We want to add a ready-built three-axis camera gimbal to our multirotor range. Dealers sell it to people who film from small aircraft and want level, steady video without building anything. The usual camera is 59 mm wide, 41 tall and 21 deep, weighs 74 to 88 g and has a 22 mm lens rim on its front. Some customers will hang up to 150 g. It should pan 90° each way, tilt and roll 25° each way, and correct at up to 180°/s. The aircraft leans up to 25° at speed, and its propeller shake mustn't show in the picture.

It bolts to four M3 points on a 45 mm square under the aircraft. The landing legs leave a clear circle 140 mm across and 135 mm of height below the mounting face, at every commanded angle. Keep it under 200 g without the camera. It runs from the flight battery, 11.1 to 16.8 V, and may draw 4.2 W steady at 12 V. The pilot steers it from the radio receiver, and dealers set it up from a laptop. People fly in dry weather from -10 to 40 °C.

We expect to make 1,500 a year. We're a small machine shop for aircraft parts with one assembly bench, so a few small dedicated tools are all we can support, and the bench works with hand tools. Dealers do the repairs. They should be able to change any motor without cutting or soldering a lead.

# The design

**What has to be held still**

The heaviest case is a 150 g camera, 1.5 N on whatever carries it. With 195 g of gimbal, the aircraft mount sees 345 g, or 3.4 N. I use that full 3.4 N for the arms and bearings too, which is on the safe side because each joint carries only what hangs beyond it.

Geared servos come first to mind, but half a degree of gear play is about 8 pixels in a 1,920-pixel picture 120° wide. I drive all three axes directly with brushless outrunners instead. There is no play, but also no gearing to multiply torque, so balance decides the layout.

**Axes that deliberately miss each other**

The order from the aircraft down is yaw, roll, pitch. The roll motor sits behind the camera and the pitch motor at its left end. If all axes met in the camera's centre, the roll motor, about 30 g and 30 mm behind the yaw axis, would need a similar weight in front. That takes 195 g to 225 g and breaks the limit. So the camera is its own counterweight: the pitch axis lies 15 mm ahead of yaw, and the camera's centre lies 13.1 mm to the right of roll, opposite the pitch motor.

About 81 g of camera balances roll. The usual 74 to 88 g is then off by 7 g at most, 0.0009 N m. The 150 g load has 69 g too much: 0.069 × 9.81 × 0.0131 = 0.009 N m. To trim this, the roll and pitch motors are held by their bells in slit rings, and a bell can slide 2.8 mm before the ring reaches its edge. Screwing the arms to the motor ends would give no trim.

A second arm at the camera's far end would support the tray on both sides. It isn't needed. The pitch bearings are 7.3 mm apart and the camera's centre is 36 mm beyond the nearer one, so that one carries 3.4 × 36 / 7.3 + 3.4 = 20 N. Roll, with the load at 40 mm, comes to 22 N. Yaw, with the gimbal on its side, comes to 25 N. A 5 × 8 × 2.5 bearing takes roughly 100 N static.

The roll axis is 42 mm below the yaw motor's end. With the aircraft level and the camera rolled and tilted 25° together, its top corner rises 38.5 mm and stays 3.5 mm below the level of that end.

**Torque from thin wire and little current**

Roll and pitch use a 22 mm stator, yaw a 28 mm one. All have 12 teeth, 14 magnets and 100 turns a tooth. I count on 0.07 N m/A for the small motors and 0.057 for yaw, both to be measured.

- Roll needs 0.009 N m at worst, against 0.015 rated (0.215 A) and 0.030 peak (0.43 A).
- Pitch carries a centred camera. Set 2.5 mm off on the tray, 150 g asks 0.004 N m against the same 0.015.
- Yaw feels gravity only when the aircraft leans. I estimate 0.008 N m at 25° with 150 g untrimmed, against 0.0114 rated and 0.023 peak.

For speed, I allow 1.5 × 10⁻⁴ kg m² about roll. The spare 0.021 N m reaches 180°/s in about 0.02 s. The small winding needs 15 Ω × 0.43 A = 6.5 V plus 0.2 V of back-EMF, well inside an 11.1 V battery.

Steady winding heat is 2 × 0.215² × 15 + 0.2² × 9 = 1.75 W. The electronics take 0.06 A, 0.7 W at 12 V. That leaves 1.7 W of the 4.2 W for losses in the bridges.

**Motors we can build on one bench**

Bases and caps are turned from 6061 and finished on the mill. A mild steel ring carries the magnets. It is pressed 0.04 mm tight on the cap, but 30 °C of cooling takes 0.009 mm of that and turning tolerances can take the rest. So the press only centres it and retaining compound holds it. At roll and pitch the camera hangs on this bond, at about 0.15 MPa.

Each hollow shaft has a head under one bearing. A wave washer at the other end preloads the pair with 5 N, and the inner rings are bonded to the shaft under that load, so the joint has no rock.

Laminations are stamped. There are 46 in a gimbal, 69,000 a year, which justifies two small dies. The silicone dampers, 6,000 a year, get the only mould.

**Flat links, square corners**

Moulded arms would need a tool each, and plastic creeps under a clamp. I rout flat links from 6061 plate and screw them together at right angles. The upright and side link are 4 mm thick, because M2 threads run into their edges and leave 1 mm on each side. The cross link and tray wall are 2.5 mm, with a small raised ring that centres them in the motor's bearing bore. The yaw link is 2 mm and the softest: 3.4 N at 32 mm tilts its end by less than 0.2°. That is steady, and the camera sensor corrects it.

The tray is 66 × 26 mm. A 20 mm hook-and-loop strap holds the camera, through a lens plate with a 24 mm opening.

**Ten wires past two turning joints**

A slip ring on yaw would need ten circuits and add contact noise to the sensor signal. Yaw turns only 180° in all, so the leads simply twist inside the shaft. The four-wire sensor lead and two motor leads need a 3.2 mm circle, and the PTFE-lined bore is 3.7 mm. The sensor lead and the pitch motor's lead also run through the pitch shaft. At roll, the leads cross in free loops.

**Between the plates**

Two identical 1.5 mm plates hold four dampers on a 64 mm square, with 15 mm between them for our 50 mm controller board. Two lugs on one side of each plate take the safety cords past the board. Their edges are broken by hand, so that they don't chafe the cords. It has three motor bridges, each limited to 0.49 A, a receiver header and a USB socket. The camera sensor is taped under the tray, where it measures the camera's own attitude. Bearings, magnets, windings, plugs, strap, cords and screws are bought.

**Building and mending it**

Each motor is finished first, its bell pressed on last. The yaw motor and its arm go on the lower plate, then the roll arm with the tray already in it. The bells go into their rings, are balanced and are pinched with one screw each. Wires are crimped and tested, threaded through, and only then latched into their plugs. A needle frees a contact again, so all three motors change without soldering. Once the top plate is on its dampers, the cords are threaded through the lugs and knotted. A dealer who takes that plate off ties new ones.

**Against the brief**

- Mass under 200 g: not shown yet. The estimate is 195 g, with 4 g of that for leads and chips. Only 5 g is to spare; to be weighed with the new upright and tray.
- 140 mm circle: met. The tray's corner reaches 36 mm ahead and 50 mm sideways, a 123 mm circle, or 126 mm when the aircraft leans as well.
- 135 mm height: met at 121 mm with the tray tilted and rolled 25°, or 126 mm if the dampers stretch by the 5 mm that the cords allow. When the aircraft also leans 25° sideways it is 130 mm, and that stretch would take all the rest. It has to be measured before the upright and tray are sized.
- 45 mm M3 square: met. The damper flanges stand 2 mm proud of the top plate and the cords 0.6 mm, so a wide aircraft plate needs 2 mm spacers.
- Travel: met while the aircraft is level. Met too when it leans forward against a 25° tilt: the pitch joint then needs 50°, and the parts under the tray swing 29 mm from its axis, with 31 mm free as far as the roll motor's lead. Missed when it leans 25° sideways to the camera, as at speed with the camera panned 90°, against a 25° roll: the roll joint then needs 50°, and with its free end rising the camera touches the yaw motor at about 40°. The upright must grow until the camera passes at 50°. That takes more than the last 5 mm of height, so the tray's free end must be shortened as well; both lengths are still to be worked out.
- 150 g load and 180°/s: met by calculation; torque to be tested.
- 4.2 W at 12 V: 2.5 W before bridge losses; to be tested.
- 11.1 to 16.8 V, receiver and laptop: met. The windings need 6.7 V at most, the bridges limit the current at 16.8 V, and the board has the receiver header and USB socket.
- Propeller shake and -10 to 40 °C: to be tested.
- A few small tools: met, with two dies, one mould, a stacking mandrel and some simple drilling jigs.
- Any motor changed without soldering: met. A short yaw lead soldered to the controller would miss it, so the yaw lead runs on to the same crimp plug as the roll and pitch leads.

Some weak spots remain. The tray floor is 3 mm thick, so its M2 end threads have only 0.5 mm of metal on each side. The M3 threads in the plates have three turns. The dampers alone carry the gimbal in flight, so they need a pull test. If they tear, 345 g would drop on whoever stands below, so two loops of nylon cord also tie the plates together. The plates can part by 5 mm before the loops draw tight, which is meant to keep propeller shake out of them. The shake test has to confirm that, and a drop test has to prove that the cords hold. Yaw has no stop or home: the user points it ahead before plugging in, and could wind up the leads by hand. It needs a stop before release, and the model has none yet. Without power, the arms fall over. The camera's side rests on four screw heads, which may mark it; a thin pad over them is still to be added.

The longer upright and the shorter tray aren't in the model that follows. They hold up its release, because the brief asks for the travel they give. So do the yaw stop, which has to keep the leads from being wound up, and the cords' drop test, because the cords keep a falling gimbal off people.

design.py (build123d, millimetres) builds the pieces and their assembly, and ends with product, the parts list, where each made piece names the folder of its shop programs. Its other words: bodies: what moves as one, the first standing still; joins: how the copies of a body hold; joints: a tree, each at 0 in the pose drawn; flexible: thin and springy; cables: drawn only; order: each copy with the way it comes from, and how far; show: about six seconds of the product at work; along: threaded on before the wire is fixed; bends: pressed aside as the other moves; in_place: wound, tied or threaded where it sits; yearly: how many are made in a year; spec: the ratings, loads, sizes and flows of such a product; drives: what moves each axis; tools: tool points with their payload. Part 1 of 2:

FILE: design.py
"""Three-axis brushless gimbal for an action camera, standing upside down on its dampers."""
import math
from typing import NamedTuple

from build123d import *


YAW_POSE, ROLL_POSE, PITCH_POSE = -6, 61, 185
YAW_AHEAD = 90  # the camera looks along +y, the roll motor stands over the motor plugs

# Threads
M2, M2_PITCH, M2_CORE, M2_CLEAR = 2, 0.4, 1.6, 2.2
M3, M3_PITCH, M3_CORE, M3_CLEAR = 3, 0.5, 2.5, 3.2
DRILL_POINT = 118
LEAD_IN, EDGE_BREAK = 0.3, 0.2

# Dampers
DAMPER_SQUARE, DAMPER_H = 64, 22
DAMPER_FLANGE_D, DAMPER_FLANGE_T, DAMPER_BORE = 15, 2, 6
DAMPER_STEPS = [(6.1, 3.5), (6.5, 5.7), (7.2, 5.9), (7.6, 8.1), (8.5, 8.4)]  # radius and height, from the ear to the belly
DAMPER_ROOM = [(3, 4.8), (4.6, 6.8), (6.4, 9.6)]  # the hollow inside, which is blown off its core
DAMPER_EDGE_R = 0.4

# Damper plates, top and lower alike
PLATE_T, PLATE_W = 1.5, 52
EAR_D, EAR_NECK = 15, 8
EAR_HOLE = 9
NOTCH_MOUTH, NOTCH_ROOT, NOTCH_DEPTH, PLATE_CORNER_R = 33, 10, 8.5, 1
MOUNT_SQUARE = 45  # four M3: the controller's pattern below, the aircraft's above
ROW_HOLE_D, ROW_HOLE_Y, ROW_SLOT_L, ROW_SLOT_X = 3, (7.5, 12.5), 4.7, 21.5
WINDOW_ENDS = ((13, 1.3), (23.5, 2.9))  # distance along the diagonal and radius
PLATE_BORE = 10
YAW_FOOT_HOLES = [(9.5, 0), (-9.5, 0), (0, 8), (0, -8)]  # M3, the 16 x 19 motor pattern
LOWER_PLATE_Z = DAMPER_H - DAMPER_FLANGE_T - PLATE_T

# Safety cords, each a loop through a lug of both plates, which can part by 5 before it draws tight
CORD_LUG_END, CORD_LUG_W, CORD_HOLE_X, CORD_HOLE_D, CORD_Y = 32, 8, 29, 3, 10
CORD_W, CORD_T, CORD_BOW = 2, 0.6, 10


class Motor(NamedTuple):
    """A 12-slot, 14-pole outrunner. Heights run from the mounting face of its base."""
    d: float  # outside
    foot_d: float  # mounting face
    taper_h: float
    rim_z: float  # top of the base's rim
    floor_z: float  # floor of the base under the coils
    boss_d: float  # metal left round the tapped holes
    ring_top: float
    ring_t: float  # wall of the flux ring
    hub_d: float  # hub of the cap
    cap_edge: float
    stator_d: float
    stator_z: float
    sheets: int
    yoke_d: float
    tooth_w: float
    magnet_t: float
    magnet_l: float
    magnet_top: float  # the magnets stand on the cap's skirt here
    lead_r: float
    lead_hole: float


# Motors: the 2804 turns yaw, two 2206 turn roll and pitch
LARGE = Motor(d=34.5, foot_d=27, taper_h=3.8, rim_z=7, floor_z=4.5, boss_d=0, ring_top=13.5, ring_t=1.5, hub_d=16, cap_edge=0.3,
              stator_d=28, stator_z=7.3, sheets=12, yoke_d=16, tooth_w=2.8, magnet_t=1.5, magnet_l=4.4, magnet_top=11.9, lead_r=14, lead_hole=3.8)
SMALL = Motor(d=27.5, foot_d=26.5, taper_h=0.5, rim_z=4.4, floor_z=1.2, boss_d=17, ring_top=13.2, ring_t=1, hub_d=9, cap_edge=0.7,
              stator_d=22, stator_z=5.2, sheets=17, yoke_d=12.6, tooth_w=1.6, magnet_t=1.5, magnet_l=6, magnet_top=11, lead_r=6.8, lead_hole=2.2)
MOTOR_L, MOTOR_GAP, MOTOR_WALL, MOTOR_BOLT_CIRCLE = 15, 0.3, 1, 12
SLOTS, POLES, AIR_GAP = 12, 14, 0.25
BOND, STATOR_BOND = 0.02, 0.04  # glue lines, between turned faces and under the punched bores
SHEET_T, STATOR_BORE, SHOE_T, SLOT_MOUTH, SLOT_R = 0.35, 10, 1.1, 1.3, 0.3
STATOR_FLAT = 4.7  # from the axis: it lines up the sheets on the stacking mandrel and clocks the stator on its tube
COIL_END, COIL_GAP, STAR_RING_T = 1.1, 0.1, 0.6
MAGNET_ARC, MAGNET_PLAY = 21, 0.4  # degrees
COMB_H, SKIRT_GAP = 2, 0.4  # the fingers of the cap's skirt that space the magnets, and their distance from the stator
BELL_PRESS = 0.04  # of the skirt in the flux ring, which stops on the cap's rim; the press centres it and retaining compound holds it
BOSS_H, TUBE_TOP, TUBE_SHOULDER_D = 3.5, 11.5, 11
CAP_UNDERSIDE, CAP_CEILING, CAP_NOSE_D = 11.9, 13.6, 7
PILOT_PLAY, YAW_PILOT_H, YAW_CAP_PILOT_H, YAW_CAP_PILOT_D, YAW_FOOT_PILOT_D = 0.06, 1, 2, 8, 9.8
YAW_LEAD_ANGLE = -45
BEARING_BORE, BEARING_D, BEARING_W, BEARING_PRESS = 5, 8, 2.5, 0.01  # MR85ZZ, in N7 seats
BEARING_RACE_D, BEARING_SHIELD_D, BEARING_SHIELD_SET = 5.9, 7.2, 0.15
BEARING_Z = (1.1, 8.4)
# The shaft's head bears on one inner ring and a wave washer on the other, with 5 N. Retaining compound cures between
# shaft and rings under that preload, so that a joint has neither end play nor rock.
WASHER_D, WASHER_BORE, WASHER_T = 6.5, 5.1, 0.2
WAVE_T, WAVE_H, WAVE_FREE, WAVES = 0.1, 0.4, 0.55, 3
WASHER_Z = BEARING_Z[1] + BEARING_W
CAP_NOSE_Z = WASHER_Z + WASHER_T + WAVE_H
SHAFT_D, SHAFT_PRESS = BEARING_BORE - BOND, 0.03  # ground: it passes through the bearings and is tight in the cap
SHAFT_BORE, SHAFT_HEAD_D, SHAFT_HEAD_T = 4.1, 6, 0.6
SHAFT_END, SHAFT_TOP = BEARING_Z[0] - SHAFT_HEAD_T, 14.6  # its top stops on the floor of the cap's seat
RELIEF_D, RELIEF_W = 4.85, 0.5  # run-out for the grinding wheel
LINER_WALL, LINER_FLARE_D, LINER_SLIT = 0.2, 5, 0.1  # PTFE sleeving in the yaw and pitch shafts
MOTOR_HOLES = [Vector(MOTOR_BOLT_CIRCLE / 2, 0).rotate(Axis.Z, 45 + 90 * k) for k in range(4)]

# Axes
YAW_MOTOR_Z = LOWER_PLATE_Z + PLATE_T
YAW_LINK_Z = YAW_MOTOR_Z + MOTOR_L
ROLL_Z = 77  # the roll axis above the top plate's damper flanges
PITCH_X = 15  # the pitch axis ahead of the yaw axis
UPRIGHT_X = -30  # front face of the upright
SIDE_LINK_Y = -28  # inner face of the side link
CLAMP_AT = 7.5  # from a small motor's mounting face to the ring that grips its bell; sliding the bell trims the balance

# Links
LINK_W, CORNER_SCREW_Y = 21, 7.5
CORNER_THREAD, CORNER_DRILLED = 4.8, 5.6
LINK_WINDOW_W, LINK_BAR_W, LINK_WINDOW_R, LINK_BLEND_R = 4.5, 3, 2, 2
YAW_LINK_T, YAW_LINK_WINDOW_X = 2, (-28, -10)
RING_T, RING_D, RING_WAIST, RING_PLAY = 4, 31, 18, 0.06
FOOT_H, FOOT_TAPER = 4, 2
SLIT_W, PINCH_AT = 1, 17.5
PINCH_THREAD, PINCH_DRILLED = 11, 12
RING_WINDOW_FROM_AXIS = 19.7
SEAT_T, SEAT_BORE, SEAT_LEAD_HOLE = 2.5, 4.6, 2.6
SEAT_PILOT_D, SEAT_PILOT_H, SEAT_RELIEF_D = BEARING_D - BEARING_PRESS - PILOT_PLAY, 0.5, 6.5  # a ring that clears the shaft's head
CROSS_DISC_D, CROSS_NECK, CROSS_FOOT_H, CROSS_SLOT, CROSS_SLOT_W = 23, 16, 5, (9.5, 27.5), 8.5
WALL_DISC_D, WALL_NECK, WALL_FOOT_H, WALL_SLOT, WALL_SLOT_W, WALL_LIP = 24, 18, 6, (10, 19.8), 6, 0.5
TRAY_DROP, TRAY_T, TRAY_W, TRAY_L, TRAY_CORNER_R = 21, 3, 26, 66, 4
TRAY_SLOT, TRAY_SLOT_W = (8, 61), 10.5
STRAP_SLOT, STRAP_SLOT_W, STRAP_SLOT_X = (11, 55.5), 2.5, 10.3
ROLL_MOTOR_X = UPRIGHT_X + CLAMP_AT
PITCH_MOTOR_Y = SIDE_LINK_Y + CLAMP_AT
CROSS_LINK_X = ROLL_MOTOR_X + SEAT_T
TRAY_Y = PITCH_MOTOR_Y + SEAT_T
UPRIGHT_L = ROLL_Z - YAW_LINK_Z - YAW_LINK_T
SIDE_LINK_L = PITCH_X - CROSS_LINK_X

LENS_PLATE_T, LENS_PLATE_L, LENS_PLATE_W, LENS_HOLE = 1.5, 38, 30, 24
LENS_BODY_L, LENS_TAB_W, LENS_CORNER_R, LENS_NOTCH_R = 28, 26, 2, 0.8
LENS_SLOT_X, LENS_SLOT_L, LENS_SLOT_W = 14.8, 22, 2.2
STRAP_W, STRAP_T, STRAP_Y, STRAP_SKEW = 20, 0.8, 10.5, 15
LENS_PLATE_AT, LENS_PLATE_LEAN = (-0.2, -1.4), 57
STRAP_TIP_X = -33

# Controller and camera sensor
BOARD_W, BOARD_T, BOARD_CORNER_R = 50, 1.6, 1
SPACER_D, SPACER_H = 7, 4
BOARD_Z = LOWER_PLATE_Z - SPACER_H
HEADER_PITCH, HEADER_PIN, HEADER_HOLE, HEADER_RISE, HEADER_REACH, HEADER_TAIL = 2.54, 0.64, 1, 3.8, 8.6, 2.8  # 0.1 inch headers
HEADER_ROW, MOTOR_HEADER_X = 23, (14, 0, -14)  # on the board: pitch, roll, yaw
RECEIVER_HEADER_Y, RECEIVER_BAR_X, RECEIVER_REACH = -12, 2.2, 10.5
MOTOR_PLUG_L, MOTOR_PLUG_SET, MOTOR_PLUG_CELL = 14, 1.4, 1.7
SOCKET_PITCH, SOCKET_W, SOCKET_L, SOCKET_H, SOCKET_WALL = 1.25, 6.8, 4.2, 3.4, 0.5  # Molex PicoBlade, four ways
SENSOR_PLUG_L, SENSOR_PLUG_OUT, CONTACT_GRIP = 4.2, 1.2, 0.04
USB_W, USB_L, USB_H, USB_Y, USB_PEG_X, USB_PEG_Y, USB_PEG_HOLE, USB_PROUD = 7.7, 9.2, 4, 11.5, 5.85, 2.2, 1, 0.5  # USB mini-B
SUPPLY_PADS, SPARE_PADS, PAD_HOLE = [(-15.5, 22.5), (-12, 22.5)], [(2.5, 23), (5, 23)], 1.1
SENSOR_W, SENSOR_L, SENSOR_T, SENSOR_PAD_T = 16, 14, 1, 0.8
SENSOR_END = STRAP_SLOT[0] - 0.5  # along the tray: the board and its tape end short of the strap, and the gyro lies over both
FERRITE_D, FERRITE_BORE, FERRITE_H, FERRITE_R, FERRITE_AT, FERRITE_LIFT = 16.6, 8.6, 5.4, 1.5, (-25, 12.5), 1.4
POWER_PLUG = (19, 6.4, 3.8)  # JST RCY
POWER_PLUG_AT = (8, 63)
TIE_W, TIE_T, TIE_HEAD, TIE_BULGE = 2.5, 0.9, (4.7, 3.6, 4), 0.4
YAW_TIE_X, SIDE_TIE_X, YAW_BUNDLE_H, SIDE_BUNDLE_H = -20, -8.5, 3.3, 2.2
SLEEVE_WALL, SLEEVE_BORE, SLEEVE_L, SLEEVE_AT = 0.25, 1.55, 5.6, (-19.8, -14, 0)
YAW_SLEEVE_BORE, YAW_SLEEVE_L = 2, 3  # each motor's lead leaves its base in a sleeve
YAW_LEAD_RUN = [Vector(12.8, 0, 6.2), Vector(15.4, 0, 1)]  # from the coils, slanting through the base

# Screws: head diameter and height; the steel ones are set with threadlocker
PAN_HEAD = {M2: (4, 1.6), M3: (5.6, 2.4)}  # ISO 7045
BUTTON_HEAD, BUTTON_KEY = (3.5, 1.3), 1.3
NYLON_HEAD, NYLON_SCREW_L = (5.5, 2), 8  # ISO 1207

# Camera, 59 x 41 x 21: its side rests on the screw heads of the tray wall, and the leads lie flat between them.
# There a camera of 74 to 88 g balances the pitch motor within 0.7 mm. The heaviest, 150 g, asks 0.009 N m of roll; with both bells
# slid out by 2.8 it asks 0.0034, and 0.005 of yaw when the aircraft leans 25 degrees.
CAMERA_L = 59
CAMERA_Y = TRAY_Y + PAN_HEAD[M2][1] + CAMERA_L / 2

LOW = (Align.CENTER, Align.CENTER, Align.MIN)
HIGH = (Align.CENTER, Align.CENTER, Align.MAX)
FROM_X = (Align.MIN, Align.CENTER)


def half_section(corners):
    """The section of a round piece, from (radius, height) corners."""
    with BuildSketch(Plane.XZ) as section:
        with BuildLine():
            Polyline(*corners, close=True)
        make_face()
    return section.sketch


def symmetric(half):
    """Corners of an outline that is symmetric about x, from those of one half."""
    return [*half, *((x, -y) for x, y in reversed(half))]


def blind_thread(thread, drilled):
    """An M2 hole down from z = 0: the thread, the core hole beyond it and the drill's point."""
    point = M2_CORE / 2 / math.tan(math.radians(DRILL_POINT / 2))
    with BuildPart() as hole:
        revolve(half_section([(0, 0), (M2 / 2, 0), (M2 / 2, -thread), (M2_CORE / 2, -thread), (M2_CORE / 2, -drilled), (0, -drilled - point)]), Axis.Z)
    return hole.part


# ---------------------------------------------------------------- suspension

def make_damper():
    flange, neck = DAMPER_FLANGE_D / 2, EAR_HOLE / 2
    outside = [(DAMPER_BORE / 2, 0), (flange, 0), (flange, DAMPER_FLANGE_T), (neck, DAMPER_FLANGE_T), (neck, DAMPER_FLANGE_T + PLATE_T), *DAMPER_STEPS]
    lower = [*reversed(DAMPER_ROOM), *outside]
    with BuildPart() as damper:
        with BuildSketch(Plane.XZ) as section:
            with BuildLine():
                Polyline(*lower, *((r, DAMPER_H - z) for r, z in reversed(lower)), close=True)
            make_face()
            fillet([v for v in section.vertices() if v.X > DAMPER_STEPS[1][0] + 0.1], DAMPER_EDGE_R)
        revolve(axis=Axis.Z)
    return damper.part


def make_damper_plate():
    half, ear = PLATE_W / 2, DAMPER_SQUARE / math.sqrt(2)
    (inner, inner_r), (outer, outer_r) = WINDOW_ENDS
    flank = math.asin((outer_r - inner_r) / (outer - inner))
    with BuildSketch() as window:
        for x, r in WINDOW_ENDS:
            with Locations((x, 0)):
                Circle(r)
        Polygon(*symmetric([(x - r * math.sin(flank), -r * math.cos(flank)) for x, r in WINDOW_ENDS]), align=None)
    with BuildPart() as plate:
        with BuildSketch() as outline:
            Rectangle(PLATE_W, PLATE_W)
            with PolarLocations(0, 4, 45):
                Rectangle(ear, EAR_NECK, align=FROM_X)
            with GridLocations(DAMPER_SQUARE, DAMPER_SQUARE, 2, 2):
                Circle(EAR_D / 2)
            with GridLocations(0, 2 * CORD_Y, 1, 2):
                Rectangle(CORD_LUG_END, CORD_LUG_W, align=FROM_X)
            with PolarLocations(0, 2, 90):
                Polygon(*symmetric([(half - NOTCH_DEPTH, -NOTCH_ROOT / 2), (half, -NOTCH_MOUTH / 2)]), align=None, mode=Mode.SUBTRACT)
            fillet([v for v in outline.vertices() if v.center().length < ear], PLATE_CORNER_R)
            with GridLocations(DAMPER_SQUARE, DAMPER_SQUARE, 2, 2):
                Circle(EAR_HOLE / 2, mode=Mode.SUBTRACT)
            with PolarLocations(0, 4, 45):
                add(window.sketch, mode=Mode.SUBTRACT)
            with GridLocations(2 * ROW_SLOT_X, 0, 2, 1):
                SlotOverall(ROW_SLOT_L, ROW_HOLE_D, mode=Mode.SUBTRACT)
        extrude(amount=PLATE_T)
        Hole(PLATE_BORE / 2)
        with Locations(*YAW_FOOT_HOLES):
            Hole(M3_CLEAR / 2)
        with GridLocations(MOUNT_SQUARE, MOUNT_SQUARE, 2, 2):
            Hole(M3 / 2)
        for y in ROW_HOLE_Y:
            with GridLocations(MOUNT_SQUARE, 2 * y, 2, 2):
                Hole(ROW_HOLE_D / 2)
        with Locations((CORD_HOLE_X, CORD_Y), (CORD_HOLE_X, -CORD_Y)):
            Hole(CORD_HOLE_D / 2)
    return plate.part


def make_safety_cord():
    """It hangs slack here, bowed out between the lugs."""
    low, high = DAMPER_FLANGE_T, LOWER_PLATE_Z + PLATE_T
    near, far = CORD_HOLE_X + 0.9, CORD_LUG_END + 0.3
    corners = [(near, low), (far, low), (far + CORD_BOW, (low + high) / 2), (far, high), (near, high)]
    with BuildPart() as cord:
        with BuildSketch(Plane.XZ):
            Polygon(*corners, align=None)
            offset(amount=CORD_T)
            Polygon(*corners, align=None, mode=Mode.SUBTRACT)
        extrude(amount=CORD_W / 2, both=True)
    return cord.part


# ---------------------------------------------------------------- motors

def base_outline(m, pilot_h=0):
    """The turned outside of a motor base, from its bore's mouth to the bearing tube's end."""
    tube = STATOR_BORE / 2 - STATOR_BOND
    mouth = (BEARING_D - BEARING_PRESS) / 2 + LEAD_IN
    pilot = [(mouth, -pilot_h), (YAW_FOOT_PILOT_D / 2 - LEAD_IN, -pilot_h), (YAW_FOOT_PILOT_D / 2, LEAD_IN - pilot_h), (YAW_FOOT_PILOT_D / 2, 0)]
    return [*(pilot if pilot_h else [(mouth, 0)]), (m.foot_d / 2, 0), (m.d / 2, m.taper_h), (m.d / 2, m.rim_z),
            (TUBE_SHOULDER_D / 2, m.rim_z), (TUBE_SHOULDER_D / 2, m.stator_z), (tube, m.stator_z), (tube, TUBE_TOP - LEAD_IN), (tube - LEAD_IN, TUBE_TOP)]


def base_bore(pilot_h=0):
    """Two bearing seats with a shoulder between them, from the tube's end down."""
    seat, shoulder, low = (BEARING_D - BEARING_PRESS) / 2, BEARING_SHIELD_D / 2, BEARING_Z[0] + BEARING_W
    return [(seat + LEAD_IN, TUBE_TOP), (seat, TUBE_TOP - LEAD_IN), (seat, BEARING_Z[1]), (shoulder, BEARING_Z[1]), (shoulder, low), (seat, low), (seat, LEAD_IN - pilot_h)]


def motor_base(m, pilot_h, holes, thread, lead_angle):
    with BuildPart() as base:
        revolve(half_section([*base_outline(m, pilot_h), *base_bore(pilot_h)]), Axis.Z)
        for floor, island in ((m.floor_z, m.boss_d), (BOSS_H, TUBE_SHOULDER_D)) if m.boss_d else ((m.floor_z, TUBE_SHOULDER_D),):
            with BuildSketch(Plane.XY.offset(floor)):  # room for the ends of the coils
                Circle(m.d / 2 - MOTOR_WALL)
                Circle(island / 2, mode=Mode.SUBTRACT)
            extrude(amount=m.rim_z - floor, mode=Mode.SUBTRACT)
        with BuildSketch(Plane.XY.offset(m.stator_z)), Locations((STATOR_FLAT - STATOR_BOND, 0)):
            Rectangle(STATOR_BORE, STATOR_BORE, align=FROM_X)  # the flat that clocks the stator
        extrude(amount=TUBE_TOP - m.stator_z, mode=Mode.SUBTRACT)
        with Locations(*holes):
            Hole(thread / 2)
        with PolarLocations(m.lead_r, 1, lead_angle):
            Hole(m.lead_hole / 2)
    return base.part


def make_yaw_motor_base():
    return motor_base(LARGE, YAW_PILOT_H, YAW_FOOT_HOLES, M3, YAW_LEAD_ANGLE)


def make_motor_base():
    return motor_base(SMALL, 0, MOTOR_HOLES, M2, 0)


def skirt_bore(m):
    return m.stator_d + 2 * SKIRT_GAP


def cap_outline(m, pilot_h=0):
    """The turned outside of a bell's cap, from the tips of its comb, which lead it into the flux ring, to the outer face."""
    comb, skirt, pilot = m.d / 2 - m.ring_t - BOND, m.d / 2 - m.ring_t + BELL_PRESS / 2, (YAW_CAP_PILOT_D - PILOT_PLAY) / 2
    tip, top = m.magnet_top - COMB_H, MOTOR_L + pilot_h
    return [(comb - LEAD_IN, tip), (comb, tip + LEAD_IN), (comb, m.magnet_top - LEAD_IN), (skirt, m.magnet_top), (skirt, m.ring_top),
            (m.d / 2 - EDGE_BREAK, m.ring_top), (m.d / 2, m.ring_top + EDGE_BREAK), (m.d / 2, MOTOR_L - m.cap_edge), (m.d / 2 - m.cap_edge, MOTOR_L),
            *([(pilot, MOTOR_L), (pilot, top - LEAD_IN), (pilot - LEAD_IN, top)] if pilot_h else [])]


def cap_seat():
    """The nose on which the wave washer bears, and the shaft's seat down to its floor."""
    seat = (SHAFT_D - SHAFT_PRESS) / 2
    return [(CAP_NOSE_D / 2, CAP_NOSE_Z), (seat + EDGE_BREAK, CAP_NOSE_Z), (seat, CAP_NOSE_Z + EDGE_BREAK), (seat, SHAFT_TOP), (SHAFT_BORE / 2, SHAFT_TOP)]


def motor_cap(m, pilot_h):
    tip, top, half = m.magnet_top - COMB_H, MOTOR_L + pilot_h, (MAGNET_ARC + MAGNET_PLAY) / 2
    mouth = [(SHAFT_BORE / 2, top - EDGE_BREAK), (SHAFT_BORE / 2 + EDGE_BREAK, top)]
    inside = [(skirt_bore(m) / 2, tip), (skirt_bore(m) / 2, CAP_UNDERSIDE), (CAP_NOSE_D / 2, CAP_UNDERSIDE), *cap_seat(), *mouth]
    with BuildPart() as cap:
        revolve(half_section([*reversed(inside), *cap_outline(m, pilot_h)]), Axis.Z)
        with BuildSketch(Plane.XY.offset(CAP_UNDERSIDE)):  # room for the ends of the coils
            Circle(skirt_bore(m) / 2)
            Circle(m.hub_d / 2, mode=Mode.SUBTRACT)
        extrude(amount=CAP_CEILING - CAP_UNDERSIDE, mode=Mode.SUBTRACT)
        with BuildSketch(Plane.XY.offset(tip)), PolarLocations(0, POLES, MAGNET_ARC / 2):  # a pocket for each magnet
            Polygon(*symmetric([(r, -r * math.tan(math.radians(half))) for r in (m.yoke_d / 2, m.d / 2)]), align=None)
        extrude(amount=COMB_H, mode=Mode.SUBTRACT)
        with Locations(*MOTOR_HOLES):
            Hole(M2 / 2)
    return cap.part


def make_yaw_motor_cap():
    return motor_cap(LARGE, YAW_CAP_PILOT_H)


def make_motor_cap():
    return motor_cap(SMALL, 0)


def flux_ring(m):
    with BuildPart() as ring:
        with BuildSketch(Plane.XY.offset(m.rim_z + MOTOR_GAP)):
            Circle(m.d / 2)
            Circle(m.d / 2 - m.ring_t, mode=Mode.SUBTRACT)
        extrude(amount=m.ring_top - m.rim_z - MOTOR_GAP)
        chamfer(ring.edges().filter_by(GeomType.CIRCLE).group_by(SortBy.RADIUS)[-1], EDGE_BREAK)
    return ring.part


def make_yaw_flux_ring():
    return flux_ring(LARGE)


def make_flux_ring():
    return flux_ring(SMALL)


def slot_corners(m):
    """One winding slot about +x, as (x, y, radius): root, under the tooth's shoe, and out through its mouth."""
    pitch = 180 / SLOTS
    root = Vector(m.yoke_d / 2, -m.tooth_w / 2).rotate(Axis.Z, pitch)
    shoe = Vector(m.stator_d / 2 - SHOE_T, -m.tooth_w / 2).rotate(Axis.Z, pitch)
    lip = shoe.X + (shoe.Y - SLOT_MOUTH / 2) * math.tan(math.radians(pitch))
    half = [(root.X, root.Y, SLOT_R), (shoe.X, shoe.Y, SLOT_R), (lip, SLOT_MOUTH / 2, SLOT_R), (m.stator_d / 2 + 0.5, SLOT_MOUTH / 2, 0)]
    return [*((x, -y, r) for x, y, r in half), *reversed(half)]


def lamination(m):
    with BuildSketch() as slot:
        Polygon(*((x, y) for x, y, _ in slot_corners(m)), align=None)
        fillet([v for v in slot.vertices() if v.X < m.stator_d / 2], SLOT_R)
    with BuildSketch() as bore:
        Circle(STATOR_BORE / 2)
        with Locations((STATOR_FLAT, 0)):
            Rectangle(STATOR_BORE, STATOR_BORE, align=FROM_X, mode=Mode.SUBTRACT)
    with BuildPart() as sheet:
        with BuildSketch():
            Circle(m.stator_d / 2)
            add(bore.sketch, mode=Mode.SUBTRACT)
            with PolarLocations(0, SLOTS, 180 / SLOTS):
                add(slot.sketch, mode=Mode.SUBTRACT)
        extrude(amount=SHEET_T)
    return sheet.part


def make_yaw_lamination():
    return lamination(LARGE)


def make_lamination():
    return lamination(SMALL)


def winding(m):
    """Twelve coils of 100 turns, and the ring of crossovers that joins them in star."""
    stack = m.sheets * SHEET_T
    ends = (m.yoke_d / 2 + SLOT_R, m.stator_d / 2 - SHOE_T - SLOT_R)
    with BuildPart() as coil:
        for x in ends:
            with BuildSketch(Plane((x, 0, m.stator_z + stack / 2), x_dir=(0, 1, 0), z_dir=(1, 0, 0))):
                RectangleRounded(2 * (x * math.tan(math.pi / SLOTS) - COIL_GAP), stack + 2 * COIL_END, COIL_END)
        loft(ruled=True)
        with Locations((0, 0, m.stator_z)):
            Box(m.stator_d, m.tooth_w, stack, align=LOW, mode=Mode.SUBTRACT)
    with BuildPart() as wound:
        with BuildSketch(Plane.XY.offset(m.stator_z - STAR_RING_T - 0.2)):
            Circle(ends[0] + 0.4)
            Circle(ends[0] - 0.6, mode=Mode.SUBTRACT)
        extrude(amount=STAR_RING_T)
        with PolarLocations(0, SLOTS):
            add(coil.part)
    return wound.part


def make_yaw_winding():
    return winding(LARGE)


def make_winding():
    return winding(SMALL)


def magnet(m):
    inner, low = m.stator_d / 2 + AIR_GAP, m.magnet_top - m.magnet_l
    outer = inner + m.magnet_t - BOND
    with BuildPart() as arc:
        revolve(half_section([(inner, low), (outer, low), (outer, m.magnet_top), (inner, m.magnet_top)]), Axis.Z, MAGNET_ARC)
    return arc.part


def make_yaw_magnet():
    return magnet(LARGE)


def make_magnet():
    return magnet(SMALL)


def shaft_outline():
    """Head, relief and journal, and the lead-in for bearings and cap."""
    r, head, shoulder = SHAFT_D / 2, SHAFT_HEAD_D / 2, BEARING_Z[0]
    return [(head - EDGE_BREAK, SHAFT_END), (head, SHAFT_END + EDGE_BREAK), (head, shoulder), (RELIEF_D / 2, shoulder), (RELIEF_D / 2, shoulder + RELIEF_W),
            (r, shoulder + RELIEF_W), (r, SHAFT_TOP - LEAD_IN), (r - LEAD_IN / 2, SHAFT_TOP)]


def make_motor_shaft():
    bore = SHAFT_BORE / 2
    with BuildPart() as shaft:
        revolve(half_section([(bore, SHAFT_END + EDGE_BREAK), (bore + EDGE_BREAK, SHAFT_END), *shaft_outline(), (bore, SHAFT_TOP)]), Axis.Z)
    return shaft.part


def shaft_liner(top):
    """Sleeving that keeps the twisting leads off the metal. Rolled in at its slit it passes the bore, and opens with its flares on the shaft's head and on the cap."""
    outside, flare = SHAFT_BORE / 2, LINER_FLARE_D / 2
    bore, low, high = outside - LINER_WALL, SHAFT_END - LINER_WALL, top + LINER_WALL
    with BuildPart() as liner:
        with BuildSketch(Plane.XZ) as section:
            with BuildLine():
                Polyline((bore, low), (flare, low), (flare, SHAFT_END), (outside, SHAFT_END), (outside, top), (flare, top), (flare, high), (bore, high), close=True)
            make_face()
            fillet(section.vertices().group_by(Axis.X)[0], 2 * LINER_WALL)
        revolve(axis=Axis.Z)
        with BuildSketch(Plane.XY.offset(low)):
            Rectangle(LINER_FLARE_D, LINER_SLIT, align=(Align.MIN, Align.CENTER))
        extrude(amount=high - low, mode=Mode.SUBTRACT)
    return liner.part


def make_yaw_liner():
    return shaft_liner(MOTOR_L + YAW_CAP_PILOT_H)


def make_pitch_liner():
    return shaft_liner(MOTOR_L)


def make_bearing_inner_ring():
    with BuildPart() as ring:
        Cylinder(BEARING_RACE_D / 2, BEARING_W, align=LOW)
        Hole(BEARING_BORE / 2)
    return ring.part


def make_bearing_outer_ring():
    with BuildPart() as ring:
        Cylinder(BEARING_D / 2, BEARING_W, align=LOW)
        Hole(BEARING_RACE_D / 2 + 0.03)
        with Locations((0, 0, 0), (0, 0, BEARING_W - BEARING_SHIELD_SET)):
            Cylinder(BEARING_SHIELD_D / 2, BEARING_SHIELD_SET, align=LOW, mode=Mode.SUBTRACT)
    return ring.part


def make_thrust_washer():
    with BuildPart() as washer:
        Cylinder(WASHER_D / 2, WASHER_T, align=LOW)
        Hole(WASHER_BORE / 2)
    return washer.part


def make_wave_washer():
    """At its working height."""
    rise, turns = (WAVE_H - WAVE_T) / 2, [math.radians(10 * k) for k in range(36)]
    rims = [Edge.make_spline([(d / 2 * math.cos(a), d / 2 * math.sin(a), rise + rise * math.cos(WAVES * a)) for a in turns], periodic=True) for d in (WASHER_BORE, WASHER_D)]
    with BuildPart() as washer:
        extrude(Face.make_surface_from_curves(*rims), amount=WAVE_T, dir=(0, 0, 1))
    return washer.part


# ---------------------------------------------------------------- links

WINDOW_Y = (LINK_BAR_W + LINK_WINDOW_W) / 2


def twin_windows(start, end):
    """Two windows along x, with a bar between them for the cable tie."""
    with BuildSketch() as windows:
        with Locations(((start + end) / 2, WINDOW_Y), ((start + end) / 2, -WINDOW_Y)):
            RectangleRounded(end - start, LINK_WINDOW_W, LINK_WINDOW_R)
    return windows.sketch


def paddle(disc_d, neck, foot_w, foot_h, end):
    """A disc at the origin with a neck that widens to a foot at x = end."""
    way, step = math.copysign(1, end), end - math.copysign(foot_h, end)
    with BuildSketch() as outline:
        Circle(disc_d / 2)
        with BuildLine():
            Polyline(*symmetric([(0, neck / 2), (step - way * (foot_w - neck) * 2 / 3, neck / 2), (step, foot_w / 2), (end, foot_w / 2)]), close=True)
        make_face()
        fillet([v for v in outline.vertices() if 0 < v.X / end < 0.99 and abs(v.Y) > 1], LINK_BLEND_R)
    return outline.sketch


def make_yaw_link():
    with BuildPart() as link:
        with BuildSketch():
            Circle(LINK_W / 2)
            Rectangle(RING_T - UPRIGHT_X, LINK_W, align=(Align.MAX, Align.CENTER))
            add(twin_windows(*YAW_LINK_WINDOW_X), mode=Mode.SUBTRACT)
        extrude(amount=YAW_LINK_T)
        Hole(YAW_CAP_PILOT_D / 2)
        with Locations(*MOTOR_HOLES, *((UPRIGHT_X - RING_T / 2, y) for y in (CORNER_SCREW_Y, -CORNER_SCREW_Y))):
            Hole(M2_CLEAR / 2)
    return link.part


def ring_link_face(length):
    with BuildSketch() as outline:
        add(paddle(RING_D, RING_WAIST, LINK_W, FOOT_H, -length))
        add(twin_windows(FOOT_H + FOOT_TAPER - length, -RING_WINDOW_FROM_AXIS), mode=Mode.SUBTRACT)
    return outline.face()


def ring_link(length):
    """A link that stands on its foot at -x and grips a motor's bell in a slit ring."""
    with BuildPart() as link:
        extrude(ring_link_face(length), amount=RING_T)
        with Locations((0, 0, RING_T)):
            CounterSinkHole((SMALL.d + RING_PLAY) / 2, (SMALL.d + RING_PLAY) / 2 + LEAD_IN, counter_sink_angle=90)
        with BuildSketch(), Locations((-RING_WINDOW_FROM_AXIS - LINK_WINDOW_R, WINDOW_Y)):
            Rectangle(RING_WINDOW_FROM_AXIS, SLIT_W, align=FROM_X)
        extrude(amount=RING_T, mode=Mode.SUBTRACT)
        with Locations(Plane((-PINCH_AT, RING_WAIST / 2, RING_T / 2), z_dir=(0, 1, 0))):
            add(blind_thread(PINCH_THREAD, PINCH_DRILLED), mode=Mode.SUBTRACT)
            Cylinder(M2_CLEAR / 2, RING_WAIST / 2 - WINDOW_Y, align=HIGH, mode=Mode.SUBTRACT)
        with Locations(*(Plane((-length, y, RING_T / 2), z_dir=(-1, 0, 0)) for y in (CORNER_SCREW_Y, -CORNER_SCREW_Y))):
            add(blind_thread(CORNER_THREAD, CORNER_DRILLED), mode=Mode.SUBTRACT)
    return link.part


def make_upright():
    return ring_link(UPRIGHT_L)


def make_side_link():
    return ring_link(SIDE_LINK_L)


def seat_link(outline, slot, slot_w, corner_x, lead_x):
    """A link that is screwed to a small motor's base; its pilot enters the bearing bore."""
    with BuildPart() as link:
        with BuildSketch():
            add(outline)
            with Locations((sum(slot) / 2, 0)):
                RectangleRounded(slot[1] - slot[0], slot_w, LINK_WINDOW_R + 0.5, mode=Mode.SUBTRACT)
        extrude(amount=SEAT_T)
        with BuildSketch(Plane.XY.offset(SEAT_T)):
            Circle(SEAT_PILOT_D / 2)
            Circle(SEAT_RELIEF_D / 2, mode=Mode.SUBTRACT)
        extrude(amount=SEAT_PILOT_H)
        with Locations(Rot(180, 0, 0)):
            CounterSinkHole(SEAT_BORE / 2, SEAT_BORE / 2 + LEAD_IN, counter_sink_angle=90)
        with Locations((lead_x, 0)):
            Hole(SEAT_LEAD_HOLE / 2)
        with Locations(*MOTOR_HOLES, (corner_x, CORNER_SCREW_Y), (corner_x, -CORNER_SCREW_Y)):
            Hole(M2_CLEAR / 2)
    return link.part


CROSS_CORNER_X, WALL_CORNER_X = RING_T / 2 - SIDE_LINK_Y, TRAY_DROP + TRAY_T / 2


def make_cross_link():
    outline = paddle(CROSS_DISC_D, CROSS_NECK, LINK_W, CROSS_FOOT_H, RING_T - SIDE_LINK_Y)
    return seat_link(outline, CROSS_SLOT, CROSS_SLOT_W, CROSS_CORNER_X, SMALL.lead_r)


def make_tray_wall():
    outline = paddle(WALL_DISC_D, WALL_NECK, TRAY_W, WALL_FOOT_H, TRAY_DROP + TRAY_T + WALL_LIP)
    return seat_link(outline, WALL_SLOT, WALL_SLOT_W, WALL_CORNER_X, -SMALL.lead_r)


def make_tray_floor():
    with BuildPart() as floor:
        with BuildSketch() as outline:
            Rectangle(TRAY_L, TRAY_W, align=FROM_X)
            fillet(outline.vertices().group_by(Axis.X)[-1], TRAY_CORNER_R)
            with Locations((sum(TRAY_SLOT) / 2, 0)):
                SlotOverall(TRAY_SLOT[1] - TRAY_SLOT[0], TRAY_SLOT_W, mode=Mode.SUBTRACT)
            with Locations((sum(STRAP_SLOT) / 2, STRAP_SLOT_X), (sum(STRAP_SLOT) / 2, -STRAP_SLOT_X)):
                SlotOverall(STRAP_SLOT[1] - STRAP_SLOT[0], STRAP_SLOT_W, mode=Mode.SUBTRACT)
        extrude(amount=TRAY_T)
        with Locations(*(Plane((0, y, TRAY_T / 2), z_dir=(-1, 0, 0)) for y in (CORNER_SCREW_Y, -CORNER_SCREW_Y))):
            add(blind_thread(CORNER_THREAD, CORNER_DRILLED), mode=Mode.SUBTRACT)
    return floor.part


# ---------------------------------------------------------------- camera strap

def make_lens_plate():
    with BuildPart() as plate:
        with BuildSketch() as outline:
            RectangleRounded(LENS_BODY_L, LENS_PLATE_W, LENS_NOTCH_R)
            RectangleRounded(LENS_PLATE_L, LENS_TAB_W, LENS_CORNER_R)
            fillet([v for v in outline.vertices() if math.isclose(abs(v.X), LENS_BODY_L / 2) and math.isclose(abs(v.Y), LENS_TAB_W / 2)], LENS_NOTCH_R)
            Circle(LENS_HOLE / 2, mode=Mode.SUBTRACT)
            with GridLocations(2 * LENS_SLOT_X, 0, 2, 1):
                SlotOverall(LENS_SLOT_L, LENS_SLOT_W, rotation=90, mode=Mode.SUBTRACT)
        extrude(amount=LENS_PLATE_T)
    return plate.part


def by_lens_plate(along, front):
    """A point of the strap's run, measured along the lens plate and in front of it."""
    p = Vector(*LENS_PLATE_AT) + Vector(along, -front).rotate(Axis.Z, LENS_PLATE_LEAN)
    return p.X, p.Y


def tape(run, seam=None):
    """Tape along corners (x, y, bend radius), with its end sewn to itself at seam."""
    with BuildPart() as band:
        with BuildSketch():
            with BuildLine():
                FilletPolyline(*(c[:2] for c in run), radius=[c[2] for c in run[1:-1]])
                offset(amount=STRAP_T / 2, side=Side.BOTH)
            make_face()
            if seam:
                with Locations(seam):
                    Rectangle(STRAP_T, 2)
        extrude(amount=STRAP_W / 2, both=True)
    return band.part


def make_strap():
    """It hangs slack here. Drawn tight, it reaches round tray and camera, and folds back on its hook tape."""
    skin, end, x = (LENS_PLATE_T + STRAP_T) / 2, LENS_PLATE_L / 2, STRAP_SLOT_X
    eye = [(x - 0.7, 19), (*by_lens_plate(end - 0.5, -skin), 1), (*by_lens_plate(LENS_SLOT_X, -skin), 0.9),
           (*by_lens_plate(LENS_SLOT_X, skin), 0.9), (*by_lens_plate(end + 0.9, skin), 1.2)]  # sewn round the plate's lower bar
    under_tray = [(x + 0.2, 18.5, 3), (x + 0.2, 30, 3), (-x, 30, 3), (-x, 16.5, 2.5)]
    slack = [(-22, 13, 15), (STRAP_TIP_X + 2.5, 3, 6), (STRAP_TIP_X + 3.5, -6, 3.5), (-20, -7.2, 15), (*by_lens_plate(-LENS_SLOT_X, -5), 6)]
    return_run = [(*by_lens_plate(-LENS_SLOT_X, 3.4), 1.5), (-7.2, -19.6, 2), (-23, -19.2, 20), (STRAP_TIP_X, -13.5, 6), (STRAP_TIP_X, -3)]
    return tape([*eye, *under_tray, *slack, *return_run], seam=(x - 0.2, 18))


def make_hook_tape():
    x = STRAP_TIP_X - STRAP_T
    return tape([(x, -9.5), (x, 1, 7), (-22.4, 13.8, 15), (-15, 16)])


# ---------------------------------------------------------------- boards and plugs

PARTS_SIDE = Pos(0, 0, BOARD_T)
BACK_SIDE = Rot(180, 0, 0)
MOTOR_HEADERS = [PARTS_SIDE * Pos(x, -HEADER_ROW) * Rot(0, 0, -90) for x in MOTOR_HEADER_X]
RECEIVER_HEADER = PARTS_SIDE * Pos(HEADER_ROW, RECEIVER_HEADER_Y)
RECEIVER_BAR = RECEIVER_HEADER * Pos(RECEIVER_BAR_X, 0, HEADER_RISE) * Rot(0, 90, 0)
USB_SOCKET = PARTS_SIDE * Pos(BOARD_W / 2 + USB_PROUD, USB_Y)
CONTROLLER_SOCKET = Pos(BOARD_W / 2, 0) * BACK_SIDE
SENSOR_SOCKET = Pos(SENSOR_L / 2, 0, SENSOR_T)


def ways(count, pitch=HEADER_PITCH):
    return [(k - (count - 1) / 2) * pitch for k in range(count)]


def make_controller_board():
    pins = [(place * Pos(0, y)).position for place, count in (*((h, 3) for h in MOTOR_HEADERS), (RECEIVER_HEADER, 5)) for y in ways(count)]
    with BuildPart() as board:
        with BuildSketch():
            RectangleRounded(BOARD_W, BOARD_W, BOARD_CORNER_R)
        extrude(amount=BOARD_T)
        with GridLocations(MOUNT_SQUARE, MOUNT_SQUARE, 2, 2):
            Hole(M3_CLEAR / 2)
        with Locations(*pins):
            Hole(HEADER_HOLE / 2)
        with Locations(USB_SOCKET), Locations((-USB_PEG_X, USB_PEG_Y), (-USB_PEG_X, -USB_PEG_Y)):
            Hole(USB_PEG_HOLE / 2)
        with Locations(*SUPPLY_PADS, *SPARE_PADS):
            Hole(PAD_HOLE / 2)
    return board.part


def make_sensor_board():
    with BuildPart() as board:
        with BuildSketch():
            RectangleRounded(SENSOR_L, SENSOR_W, BOARD_CORNER_R)
        extrude(amount=SENSOR_T)
    return board.part


def make_sensor_pad():
    with BuildPart() as pad:
        Box(SENSOR_END, SENSOR_W - 1, SENSOR_PAD_T, align=LOW)
    return pad.part


def header_bar(count):
    """The bar of a right-angle pin header."""
    with BuildPart() as bar:
        with BuildSketch():
            RectangleRounded(HEADER_PITCH, count * HEADER_PITCH, 0.3)
            with GridLocations(0, HEADER_PITCH, 1, count):
                Rectangle(HEADER_PIN - CONTACT_GRIP, HEADER_PIN - CONTACT_GRIP, mode=Mode.SUBTRACT)
        extrude(amount=HEADER_PITCH)
    return bar.part


def header_pins(count, reach):
    """Its pins, which point to +x above the board."""
    with BuildPart() as pins:
        with BuildSketch(*(Plane.XZ.offset(y) for y in ways(count))):
            with BuildLine():
                FilletPolyline((0, -HEADER_TAIL), (0, HEADER_RISE), (reach, HEADER_RISE), radius=HEADER_PIN)
            trace(line_width=HEADER_PIN)
        extrude(amount=HEADER_PIN / 2, both=True)
    return pins.part


def make_motor_header_bar():
    return header_bar(3)


def make_motor_header_pins():
    return header_pins(3, HEADER_REACH)


def make_receiver_header_bar():
    return header_bar(5)


def make_receiver_header_pins():
    return header_pins(5, RECEIVER_REACH)


def make_motor_plug():
    with BuildPart() as plug:
        Box(MOTOR_PLUG_L, 3 * HEADER_PITCH, HEADER_PITCH - 0.04, align=(Align.MIN, Align.CENTER, Align.CENTER))
        with Locations(*((0, y, 0) for y in ways(3))):
            Box(2 * HEADER_REACH - 2, HEADER_PIN - CONTACT_GRIP, HEADER_PIN - CONTACT_GRIP, mode=Mode.SUBTRACT)  # contacts
            with Locations((MOTOR_PLUG_L, 0, 0)):
                Box(8, MOTOR_PLUG_CELL, MOTOR_PLUG_CELL, mode=Mode.SUBTRACT)  # crimp cells
            with Locations((4.5, 0, -HEADER_PITCH / 2)):
                Box(2, 1.4, 1, mode=Mode.SUBTRACT)  # latch windows
    return plug.part


def make_sensor_socket():
    """Its mouth is at x = 0 and faces +x."""
    with BuildPart() as socket:
        Box(SOCKET_L, SOCKET_W, SOCKET_H, align=(Align.MAX, Align.CENTER, Align.MIN))
        with Locations((-0.6, 0, 0)):
            Box(2.8, SOCKET_W + 3.4, 0.25, align=(Align.MAX, Align.CENTER, Align.MIN))  # solder tabs
        with Locations(*((-SOCKET_L, y, 0) for y in ways(4, SOCKET_PITCH))):
            Box(1, 0.32, 0.25, align=(Align.MAX, Align.CENTER, Align.MIN))
        with Locations((0, 0, SOCKET_H / 2)):
            Box(2 * (SENSOR_PLUG_L - SENSOR_PLUG_OUT), SOCKET_W - 2 * SOCKET_WALL, SOCKET_H - 2 * SOCKET_WALL, mode=Mode.SUBTRACT)
    return socket.part


def make_sensor_plug():
    with BuildPart() as plug:
        with Locations((SENSOR_PLUG_OUT, 0, SOCKET_H / 2)):
            Box(SENSOR_PLUG_L, SOCKET_W - 2 * SOCKET_WALL + CONTACT_GRIP, SOCKET_H - 2 * SOCKET_WALL + CONTACT_GRIP, align=(Align.MAX, Align.CENTER, Align.CENTER))
            Box(SENSOR_PLUG_OUT - 0.2, SOCKET_W, SOCKET_H - 0.4, align=(Align.MAX, Align.CENTER, Align.CENTER))  # grip
            with Locations(*((0, y, 0) for y in ways(4, SOCKET_PITCH))):
                Box(4, 1, 1.2, mode=Mode.SUBTRACT)
    return plug.part


def make_usb_socket():
    """Its mouth is at x = 0 and faces +x."""
    with BuildPart() as socket:
        with BuildSketch(Plane.YZ) as mouth:
            Polygon(*((y, z) for z, y in symmetric([(0, USB_W / 2 - 0.7), (1.4, USB_W / 2 - 0.7), (2.1, USB_W / 2), (USB_H, USB_W / 2)])), align=None)
        extrude(amount=-USB_L)
        with BuildSketch(Plane.YZ):
            add(mouth.sketch_local)
            offset(amount=-0.35, kind=Kind.INTERSECTION)
            with Locations((0, 2.5)):
                Rectangle(5, 1, mode=Mode.SUBTRACT)  # the tongue
        extrude(amount=-6, mode=Mode.SUBTRACT)
        with Locations((-USB_PEG_X, USB_PEG_Y, 0), (-USB_PEG_X, -USB_PEG_Y, 0)):
            Cylinder(USB_PEG_HOLE / 2 - 0.05, 1, align=HIGH)
    return socket.part


def make_power_plug():
    """Its leads enter at x = 0; its mouth faces -x."""
    length, width, height = POWER_PLUG
    with BuildPart() as plug:
        Box(length, width, height, align=(Align.MAX, Align.CENTER, Align.MIN))
        chamfer(plug.edges().filter_by(Axis.X).group_by(Axis.Z)[-1], 0.6)  # the key
        with Locations((-length, 0, height / 2)):
            Box(16, width - 1.4, height - 1.4, mode=Mode.SUBTRACT)
        with Locations(*((0, y, height / 2) for y in ways(2))):
            Box(8, 1.9, 1.9, mode=Mode.SUBTRACT)
            with Locations((-length + 5, 0, 0)):
                Box(7, HEADER_PIN, HEADER_PIN)
    return plug.part


def make_ferrite_ring():
    with BuildPart() as ring:
        Cylinder(FERRITE_D / 2, FERRITE_H, align=LOW)
        Hole(FERRITE_BORE / 2)
        fillet(ring.edges().filter_by(GeomType.CIRCLE), FERRITE_R)
    return ring.part


def shrunk_sleeve(bore, length):
    with BuildPart() as sleeve:
        Cylinder(bore / 2 + SLEEVE_WALL, length)
        Hole(bore / 2)
    return sleeve.part


def make_lead_sleeve():
    return shrunk_sleeve(SLEEVE_BORE, SLEEVE_L)


def make_yaw_lead_sleeve():
    return shrunk_sleeve(YAW_SLEEVE_BORE, YAW_SLEEVE_L)


def cable_tie(bar_t, bundle_h):
    """A tie round a link's middle bar, which runs along x below z = 0, and the leads that lie on it."""
    inside = [(LINK_BAR_W / 2, -bar_t), (LINK_BAR_W / 2, -0.4), (LINK_BAR_W / 2 + TIE_BULGE, 0.6), (LINK_BAR_W / 2 + TIE_BULGE, bundle_h - 0.6), (1, bundle_h)]
    with BuildPart() as tie:
        with BuildSketch(Plane.YZ):
            corners = [*inside, *((-y, z) for y, z in reversed(inside))]
            Polygon(*corners, align=None)
            offset(amount=TIE_T)
            with Locations((inside[2][0], 0.2)):
                Rectangle(TIE_HEAD[1], TIE_HEAD[2] - 0.6, align=Align.MIN)
            Polygon(*corners, align=None, mode=Mode.SUBTRACT)
        extrude(amount=TIE_W / 2, both=True)
        with Locations((0, inside[2][0] + 0.2, 0.1)):
            Box(*TIE_HEAD, align=(Align.CENTER, Align.MIN, Align.MIN))
            with Locations((0, TIE_HEAD[1] / 2, TIE_HEAD[2])):
                Box(TIE_W + 0.4, 1.8, 1.2, mode=Mode.SUBTRACT)  # the pawl's window
    return tie.part


def make_yaw_tie():
    return cable_tie(YAW_LINK_T, YAW_BUNDLE_H)


def make_side_tie():
    return cable_tie(RING_T, SIDE_BUNDLE_H)


# ---------------------------------------------------------------- fasteners

def screw_blank(d, length, head, dome):
    """Shank down from z = 0, and a head whose crown is rounded by dome."""
    with BuildPart() as screw:
        Cylinder(head[0] / 2, head[1], align=LOW)
        fillet(screw.edges().sort_by(Axis.Z)[-1], dome)
        Cylinder(d / 2, length, align=HIGH)
        chamfer(screw.edges().sort_by(Axis.Z)[0], 0.12 * d)
    return screw.part


def pan_screw(d, length):
    height = PAN_HEAD[d][1]
    with BuildPart() as screw:
        add(screw_blank(d, length, PAN_HEAD[d], 0.55 * height))
        with BuildSketch(Plane.XZ) as recess:
            Polygon((-0.55 * d, height), (-0.15 * d, 0.3 * height), (0.15 * d, 0.3 * height), (0.55 * d, height), align=None)
        wing = extrude(amount=0.12 * d, both=True, mode=Mode.SUBTRACT)
        add(wing.rotate(Axis.Z, 90), mode=Mode.SUBTRACT)
    return screw.part


def make_yaw_foot_screw():
    return pan_screw(M3, 6)


def make_yaw_link_screw():
    return pan_screw(M2, 5)


def make_motor_screw():
    return pan_screw(M2, 6)


def make_pinch_screw():
    return pan_screw(M2, 10)


def make_corner_screw():
    with BuildPart() as screw:
        add(screw_blank(M2, 6, BUTTON_HEAD, 0.9))
        with BuildSketch(Plane.XY.offset(BUTTON_HEAD[1])):
            RegularPolygon(BUTTON_KEY / 2, 6, major_radius=False)
        extrude(amount=-0.9, mode=Mode.SUBTRACT)
    return screw.part


def make_nylon_screw():
    with BuildPart() as screw:
        add(screw_blank(M3, NYLON_SCREW_L, NYLON_HEAD, 0.4))
        with Locations((0, 0, NYLON_HEAD[1])):
            Box(NYLON_HEAD[0], 0.8, 0.85, align=HIGH, mode=Mode.SUBTRACT)
    return screw.part


def make_spacer():
    with BuildPart() as spacer:
        Cylinder(SPACER_D / 2, SPACER_H, align=LOW)
        Hole(M3_CLEAR / 2)
    return spacer.part


# ---------------------------------------------------------------- where everything stands

def seat(origin, x_dir, z_dir):
    return Plane(origin, x_dir=x_dir, z_dir=z_dir).location


# In each moving frame x points ahead and z away from the aircraft.
BASE = Location()
YAW = Rot(0, 0, YAW_POSE)
ROLL_AXIS = YAW * Pos(0, 0, ROLL_Z)
ROLL = ROLL_AXIS * Rot(ROLL_POSE, 0, 0)
PITCH_AXIS = ROLL * Pos(PITCH_X, 0, 0)
PITCH = PITCH_AXIS * Rot(0, PITCH_POSE, 0)
FLIP = Rot(180, 0, 0)

ROLL_SEAT = seat((ROLL_MOTOR_X, 0, 0), (0, -1, 0), (-1, 0, 0))
PITCH_SEAT = seat((0, PITCH_MOTOR_Y, 0), (0, 0, -1), (0, -1, 0))
STATORS = [Pos(0, 0, YAW_MOTOR_Z), ROLL * ROLL_SEAT, PITCH * PITCH_SEAT]  # yaw, roll, pitch
ROTORS = [YAW * Pos(0, 0, YAW_MOTOR_Z), ROLL_AXIS * ROLL_SEAT, PITCH_AXIS * PITCH_SEAT]

YAW_LINK = YAW * Pos(0, 0, YAW_LINK_Z)
UPRIGHT = ROLL_AXIS * seat((UPRIGHT_X - RING_T, 0, 0), (0, 0, 1), (1, 0, 0))
CROSS_LINK = STATORS[1] * Pos(0, 0, -SEAT_T)

SIDE_LINK = PITCH_AXIS * seat((0, SIDE_LINK_Y - RING_T, 0), (1, 0, 0), (0, 1, 0))
TRAY_WALL = STATORS[2] * Pos(0, 0, -SEAT_T) * Rot(0, 0, 180)
TRAY_FLOOR = PITCH * seat((0, TRAY_Y, TRAY_DROP), (0, 1, 0), (0, 0, 1))
SENSOR_PAD = TRAY_FLOOR * Pos(SENSOR_END / 2, 0, TRAY_T)
SENSOR = TRAY_FLOOR * Pos(SENSOR_END - SENSOR_L / 2, 0, TRAY_T + SENSOR_PAD_T) * Rot(0, 0, 180)
STRAP = PITCH * Pos(0, STRAP_Y, 0) * Rot(90 - STRAP_SKEW, 0, 0)
LENS_PLATE = STRAP * Pos(*LENS_PLATE_AT) * Rot(0, 0, LENS_PLATE_LEAN) * Rot(90, 0, 0) * Pos(0, 0, -LENS_PLATE_T / 2)
CONTROLLER = Pos(0, 0, BOARD_Z) * Rot(0, 180, 0)
MOTOR_PLUGS = [CONTROLLER * place * Pos(MOTOR_PLUG_SET, 0, HEADER_RISE) for place in MOTOR_HEADERS]
SOCKETS = [SENSOR * SENSOR_SOCKET, CONTROLLER * CONTROLLER_SOCKET]
FERRITE = Pos(*FERRITE_AT, YAW_MOTOR_Z + FERRITE_LIFT)
SLEEVES = [*(stator * Pos(SMALL.lead_r, 0, BOSS_H - SLEEVE_L / 2) for stator in STATORS[1:]), ROLL * seat(SLEEVE_AT, (0, 0, 1), (1, 1, 0))]
YAW_LEAD_PLANE = STATORS[0] * Rot(0, 0, YAW_LEAD_ANGLE)
YAW_SLEEVE = YAW_LEAD_PLANE * seat(YAW_LEAD_RUN[0] * 0.55 + YAW_LEAD_RUN[1] * 0.45, (0, 1, 0), YAW_LEAD_RUN[0] - YAW_LEAD_RUN[1])
YAW_TIE = YAW_LINK * Pos(YAW_TIE_X, 0, YAW_LINK_T)
SIDE_TIE = SIDE_LINK * Pos(SIDE_TIE_X - PITCH_X, 0, 0) * Rot(0, 180, 0)
CORNERS = [*(YAW_LINK * Pos(UPRIGHT_X - RING_T / 2, y, 0) * FLIP for y in ways(2, 2 * CORNER_SCREW_Y)),
           *(CROSS_LINK * Pos(CROSS_CORNER_X, y, SEAT_T) for y in ways(2, 2 * CORNER_SCREW_Y)),
           *(TRAY_WALL * Pos(WALL_CORNER_X, y, SEAT_T) for y in ways(2, 2 * CORNER_SCREW_Y))]
PINCH = Pos(-PINCH_AT, RING_WAIST / 2, RING_T / 2) * Rot(-90, 0, 0)


def square(side, z):
    return [Pos(x, y, z) for y in ways(2, side) for x in ways(2, side)]


def stack(m):
    return [Pos(0, 0, m.stator_z + k * SHEET_T) for k in range(m.sheets)]


POLE_TURNS = [Rot(0, 0, k * 360 / POLES) for k in range(POLES)]

if __name__ == "__main__":
    damper_plate, damper, safety_cord = make_damper_plate(), make_damper(), make_safety_cord()
    yaw_motor_base, yaw_motor_cap, yaw_flux_ring = make_yaw_motor_base(), make_yaw_motor_cap(), make_yaw_flux_ring()
    yaw_lamination, yaw_winding, yaw_magnet = make_yaw_lamination(), make_yaw_winding(), make_yaw_magnet()
    small_base, small_cap, small_flux_ring = make_motor_base(), make_motor_cap(), make_flux_ring()
    small_lamination, small_winding, small_magnet = make_lamination(), make_winding(), make_magnet()
    motor_shaft, thrust_washer, wave_washer = make_motor_shaft(), make_thrust_washer(), make_wave_washer()
    yaw_liner, pitch_liner = make_yaw_liner(), make_pitch_liner()
    outer_ring, inner_ring = make_bearing_outer_ring(), make_bearing_inner_ring()
    yaw_link, upright, cross_link, side_link = make_yaw_link(), make_upright(), make_cross_link(), make_side_link()
    tray_wall, tray_floor, lens_plate, strap, hook_tape = make_tray_wall(), make_tray_floor(), make_lens_plate(), make_strap(), make_hook_tape()
    controller_board, sensor_board, sensor_pad = make_controller_board(), make_sensor_board(), make_sensor_pad()
    motor_header_bar, motor_header_pins, motor_plug = make_motor_header_bar(), make_motor_header_pins(), make_motor_plug()
    receiver_header_bar, receiver_header_pins = make_receiver_header_bar(), make_receiver_header_pins()
    sensor_socket, sensor_plug, usb_socket, power_plug = make_sensor_socket(), make_sensor_plug(), make_usb_socket(), make_power_plug()
    ferrite_ring, yaw_tie, side_tie = make_ferrite_ring(), make_yaw_tie(), make_side_tie()
    lead_sleeve, yaw_lead_sleeve = make_lead_sleeve(), make_yaw_lead_sleeve()
    yaw_foot_screw, yaw_link_screw, motor_screw = make_yaw_foot_screw(), make_yaw_link_screw(), make_motor_screw()
    pinch_screw, corner_screw, nylon_screw, spacer = make_pinch_screw(), make_corner_screw(), make_nylon_screw(), make_spacer()
    assembly = Compound(children=[
        Pos(0, 0, DAMPER_FLANGE_T) * damper_plate,  # Damper plate-1
        Pos(0, 0, LOWER_PLATE_Z) * damper_plate,  # Damper plate-2
        *[place * damper for place in square(DAMPER_SQUARE, 0)],  # Damper
        *[Pos(0, y, 0) * safety_cord for y in (CORD_Y, -CORD_Y)],  # Safety cord
        STATORS[0] * yaw_motor_base,  # Yaw motor base-1
        *[STATORS[0] * place * yaw_lamination for place in stack(LARGE)],  # Yaw lamination
        STATORS[0] * yaw_winding,  # Yaw winding-1
        ROTORS[0] * yaw_motor_cap,  # Yaw motor cap-1
        ROTORS[0] * yaw_flux_ring,  # Yaw flux ring-1
        *[ROTORS[0] * turn * yaw_magnet for turn in POLE_TURNS],  # Yaw magnet
        *[stator * small_base for stator in STATORS[1:]],  # Motor base
        *[stator * place * small_lamination for stator in STATORS[1:] for place in stack(SMALL)],  # Lamination
        *[stator * small_winding for stator in STATORS[1:]],  # Winding
        *[rotor * small_cap for rotor in ROTORS[1:]],  # Motor cap
        *[rotor * small_flux_ring for rotor in ROTORS[1:]],  # Flux ring
        *[rotor * turn * small_magnet for rotor in ROTORS[1:] for turn in POLE_TURNS],  # Magnet
        *[rotor * motor_shaft for rotor in ROTORS],  # Motor shaft
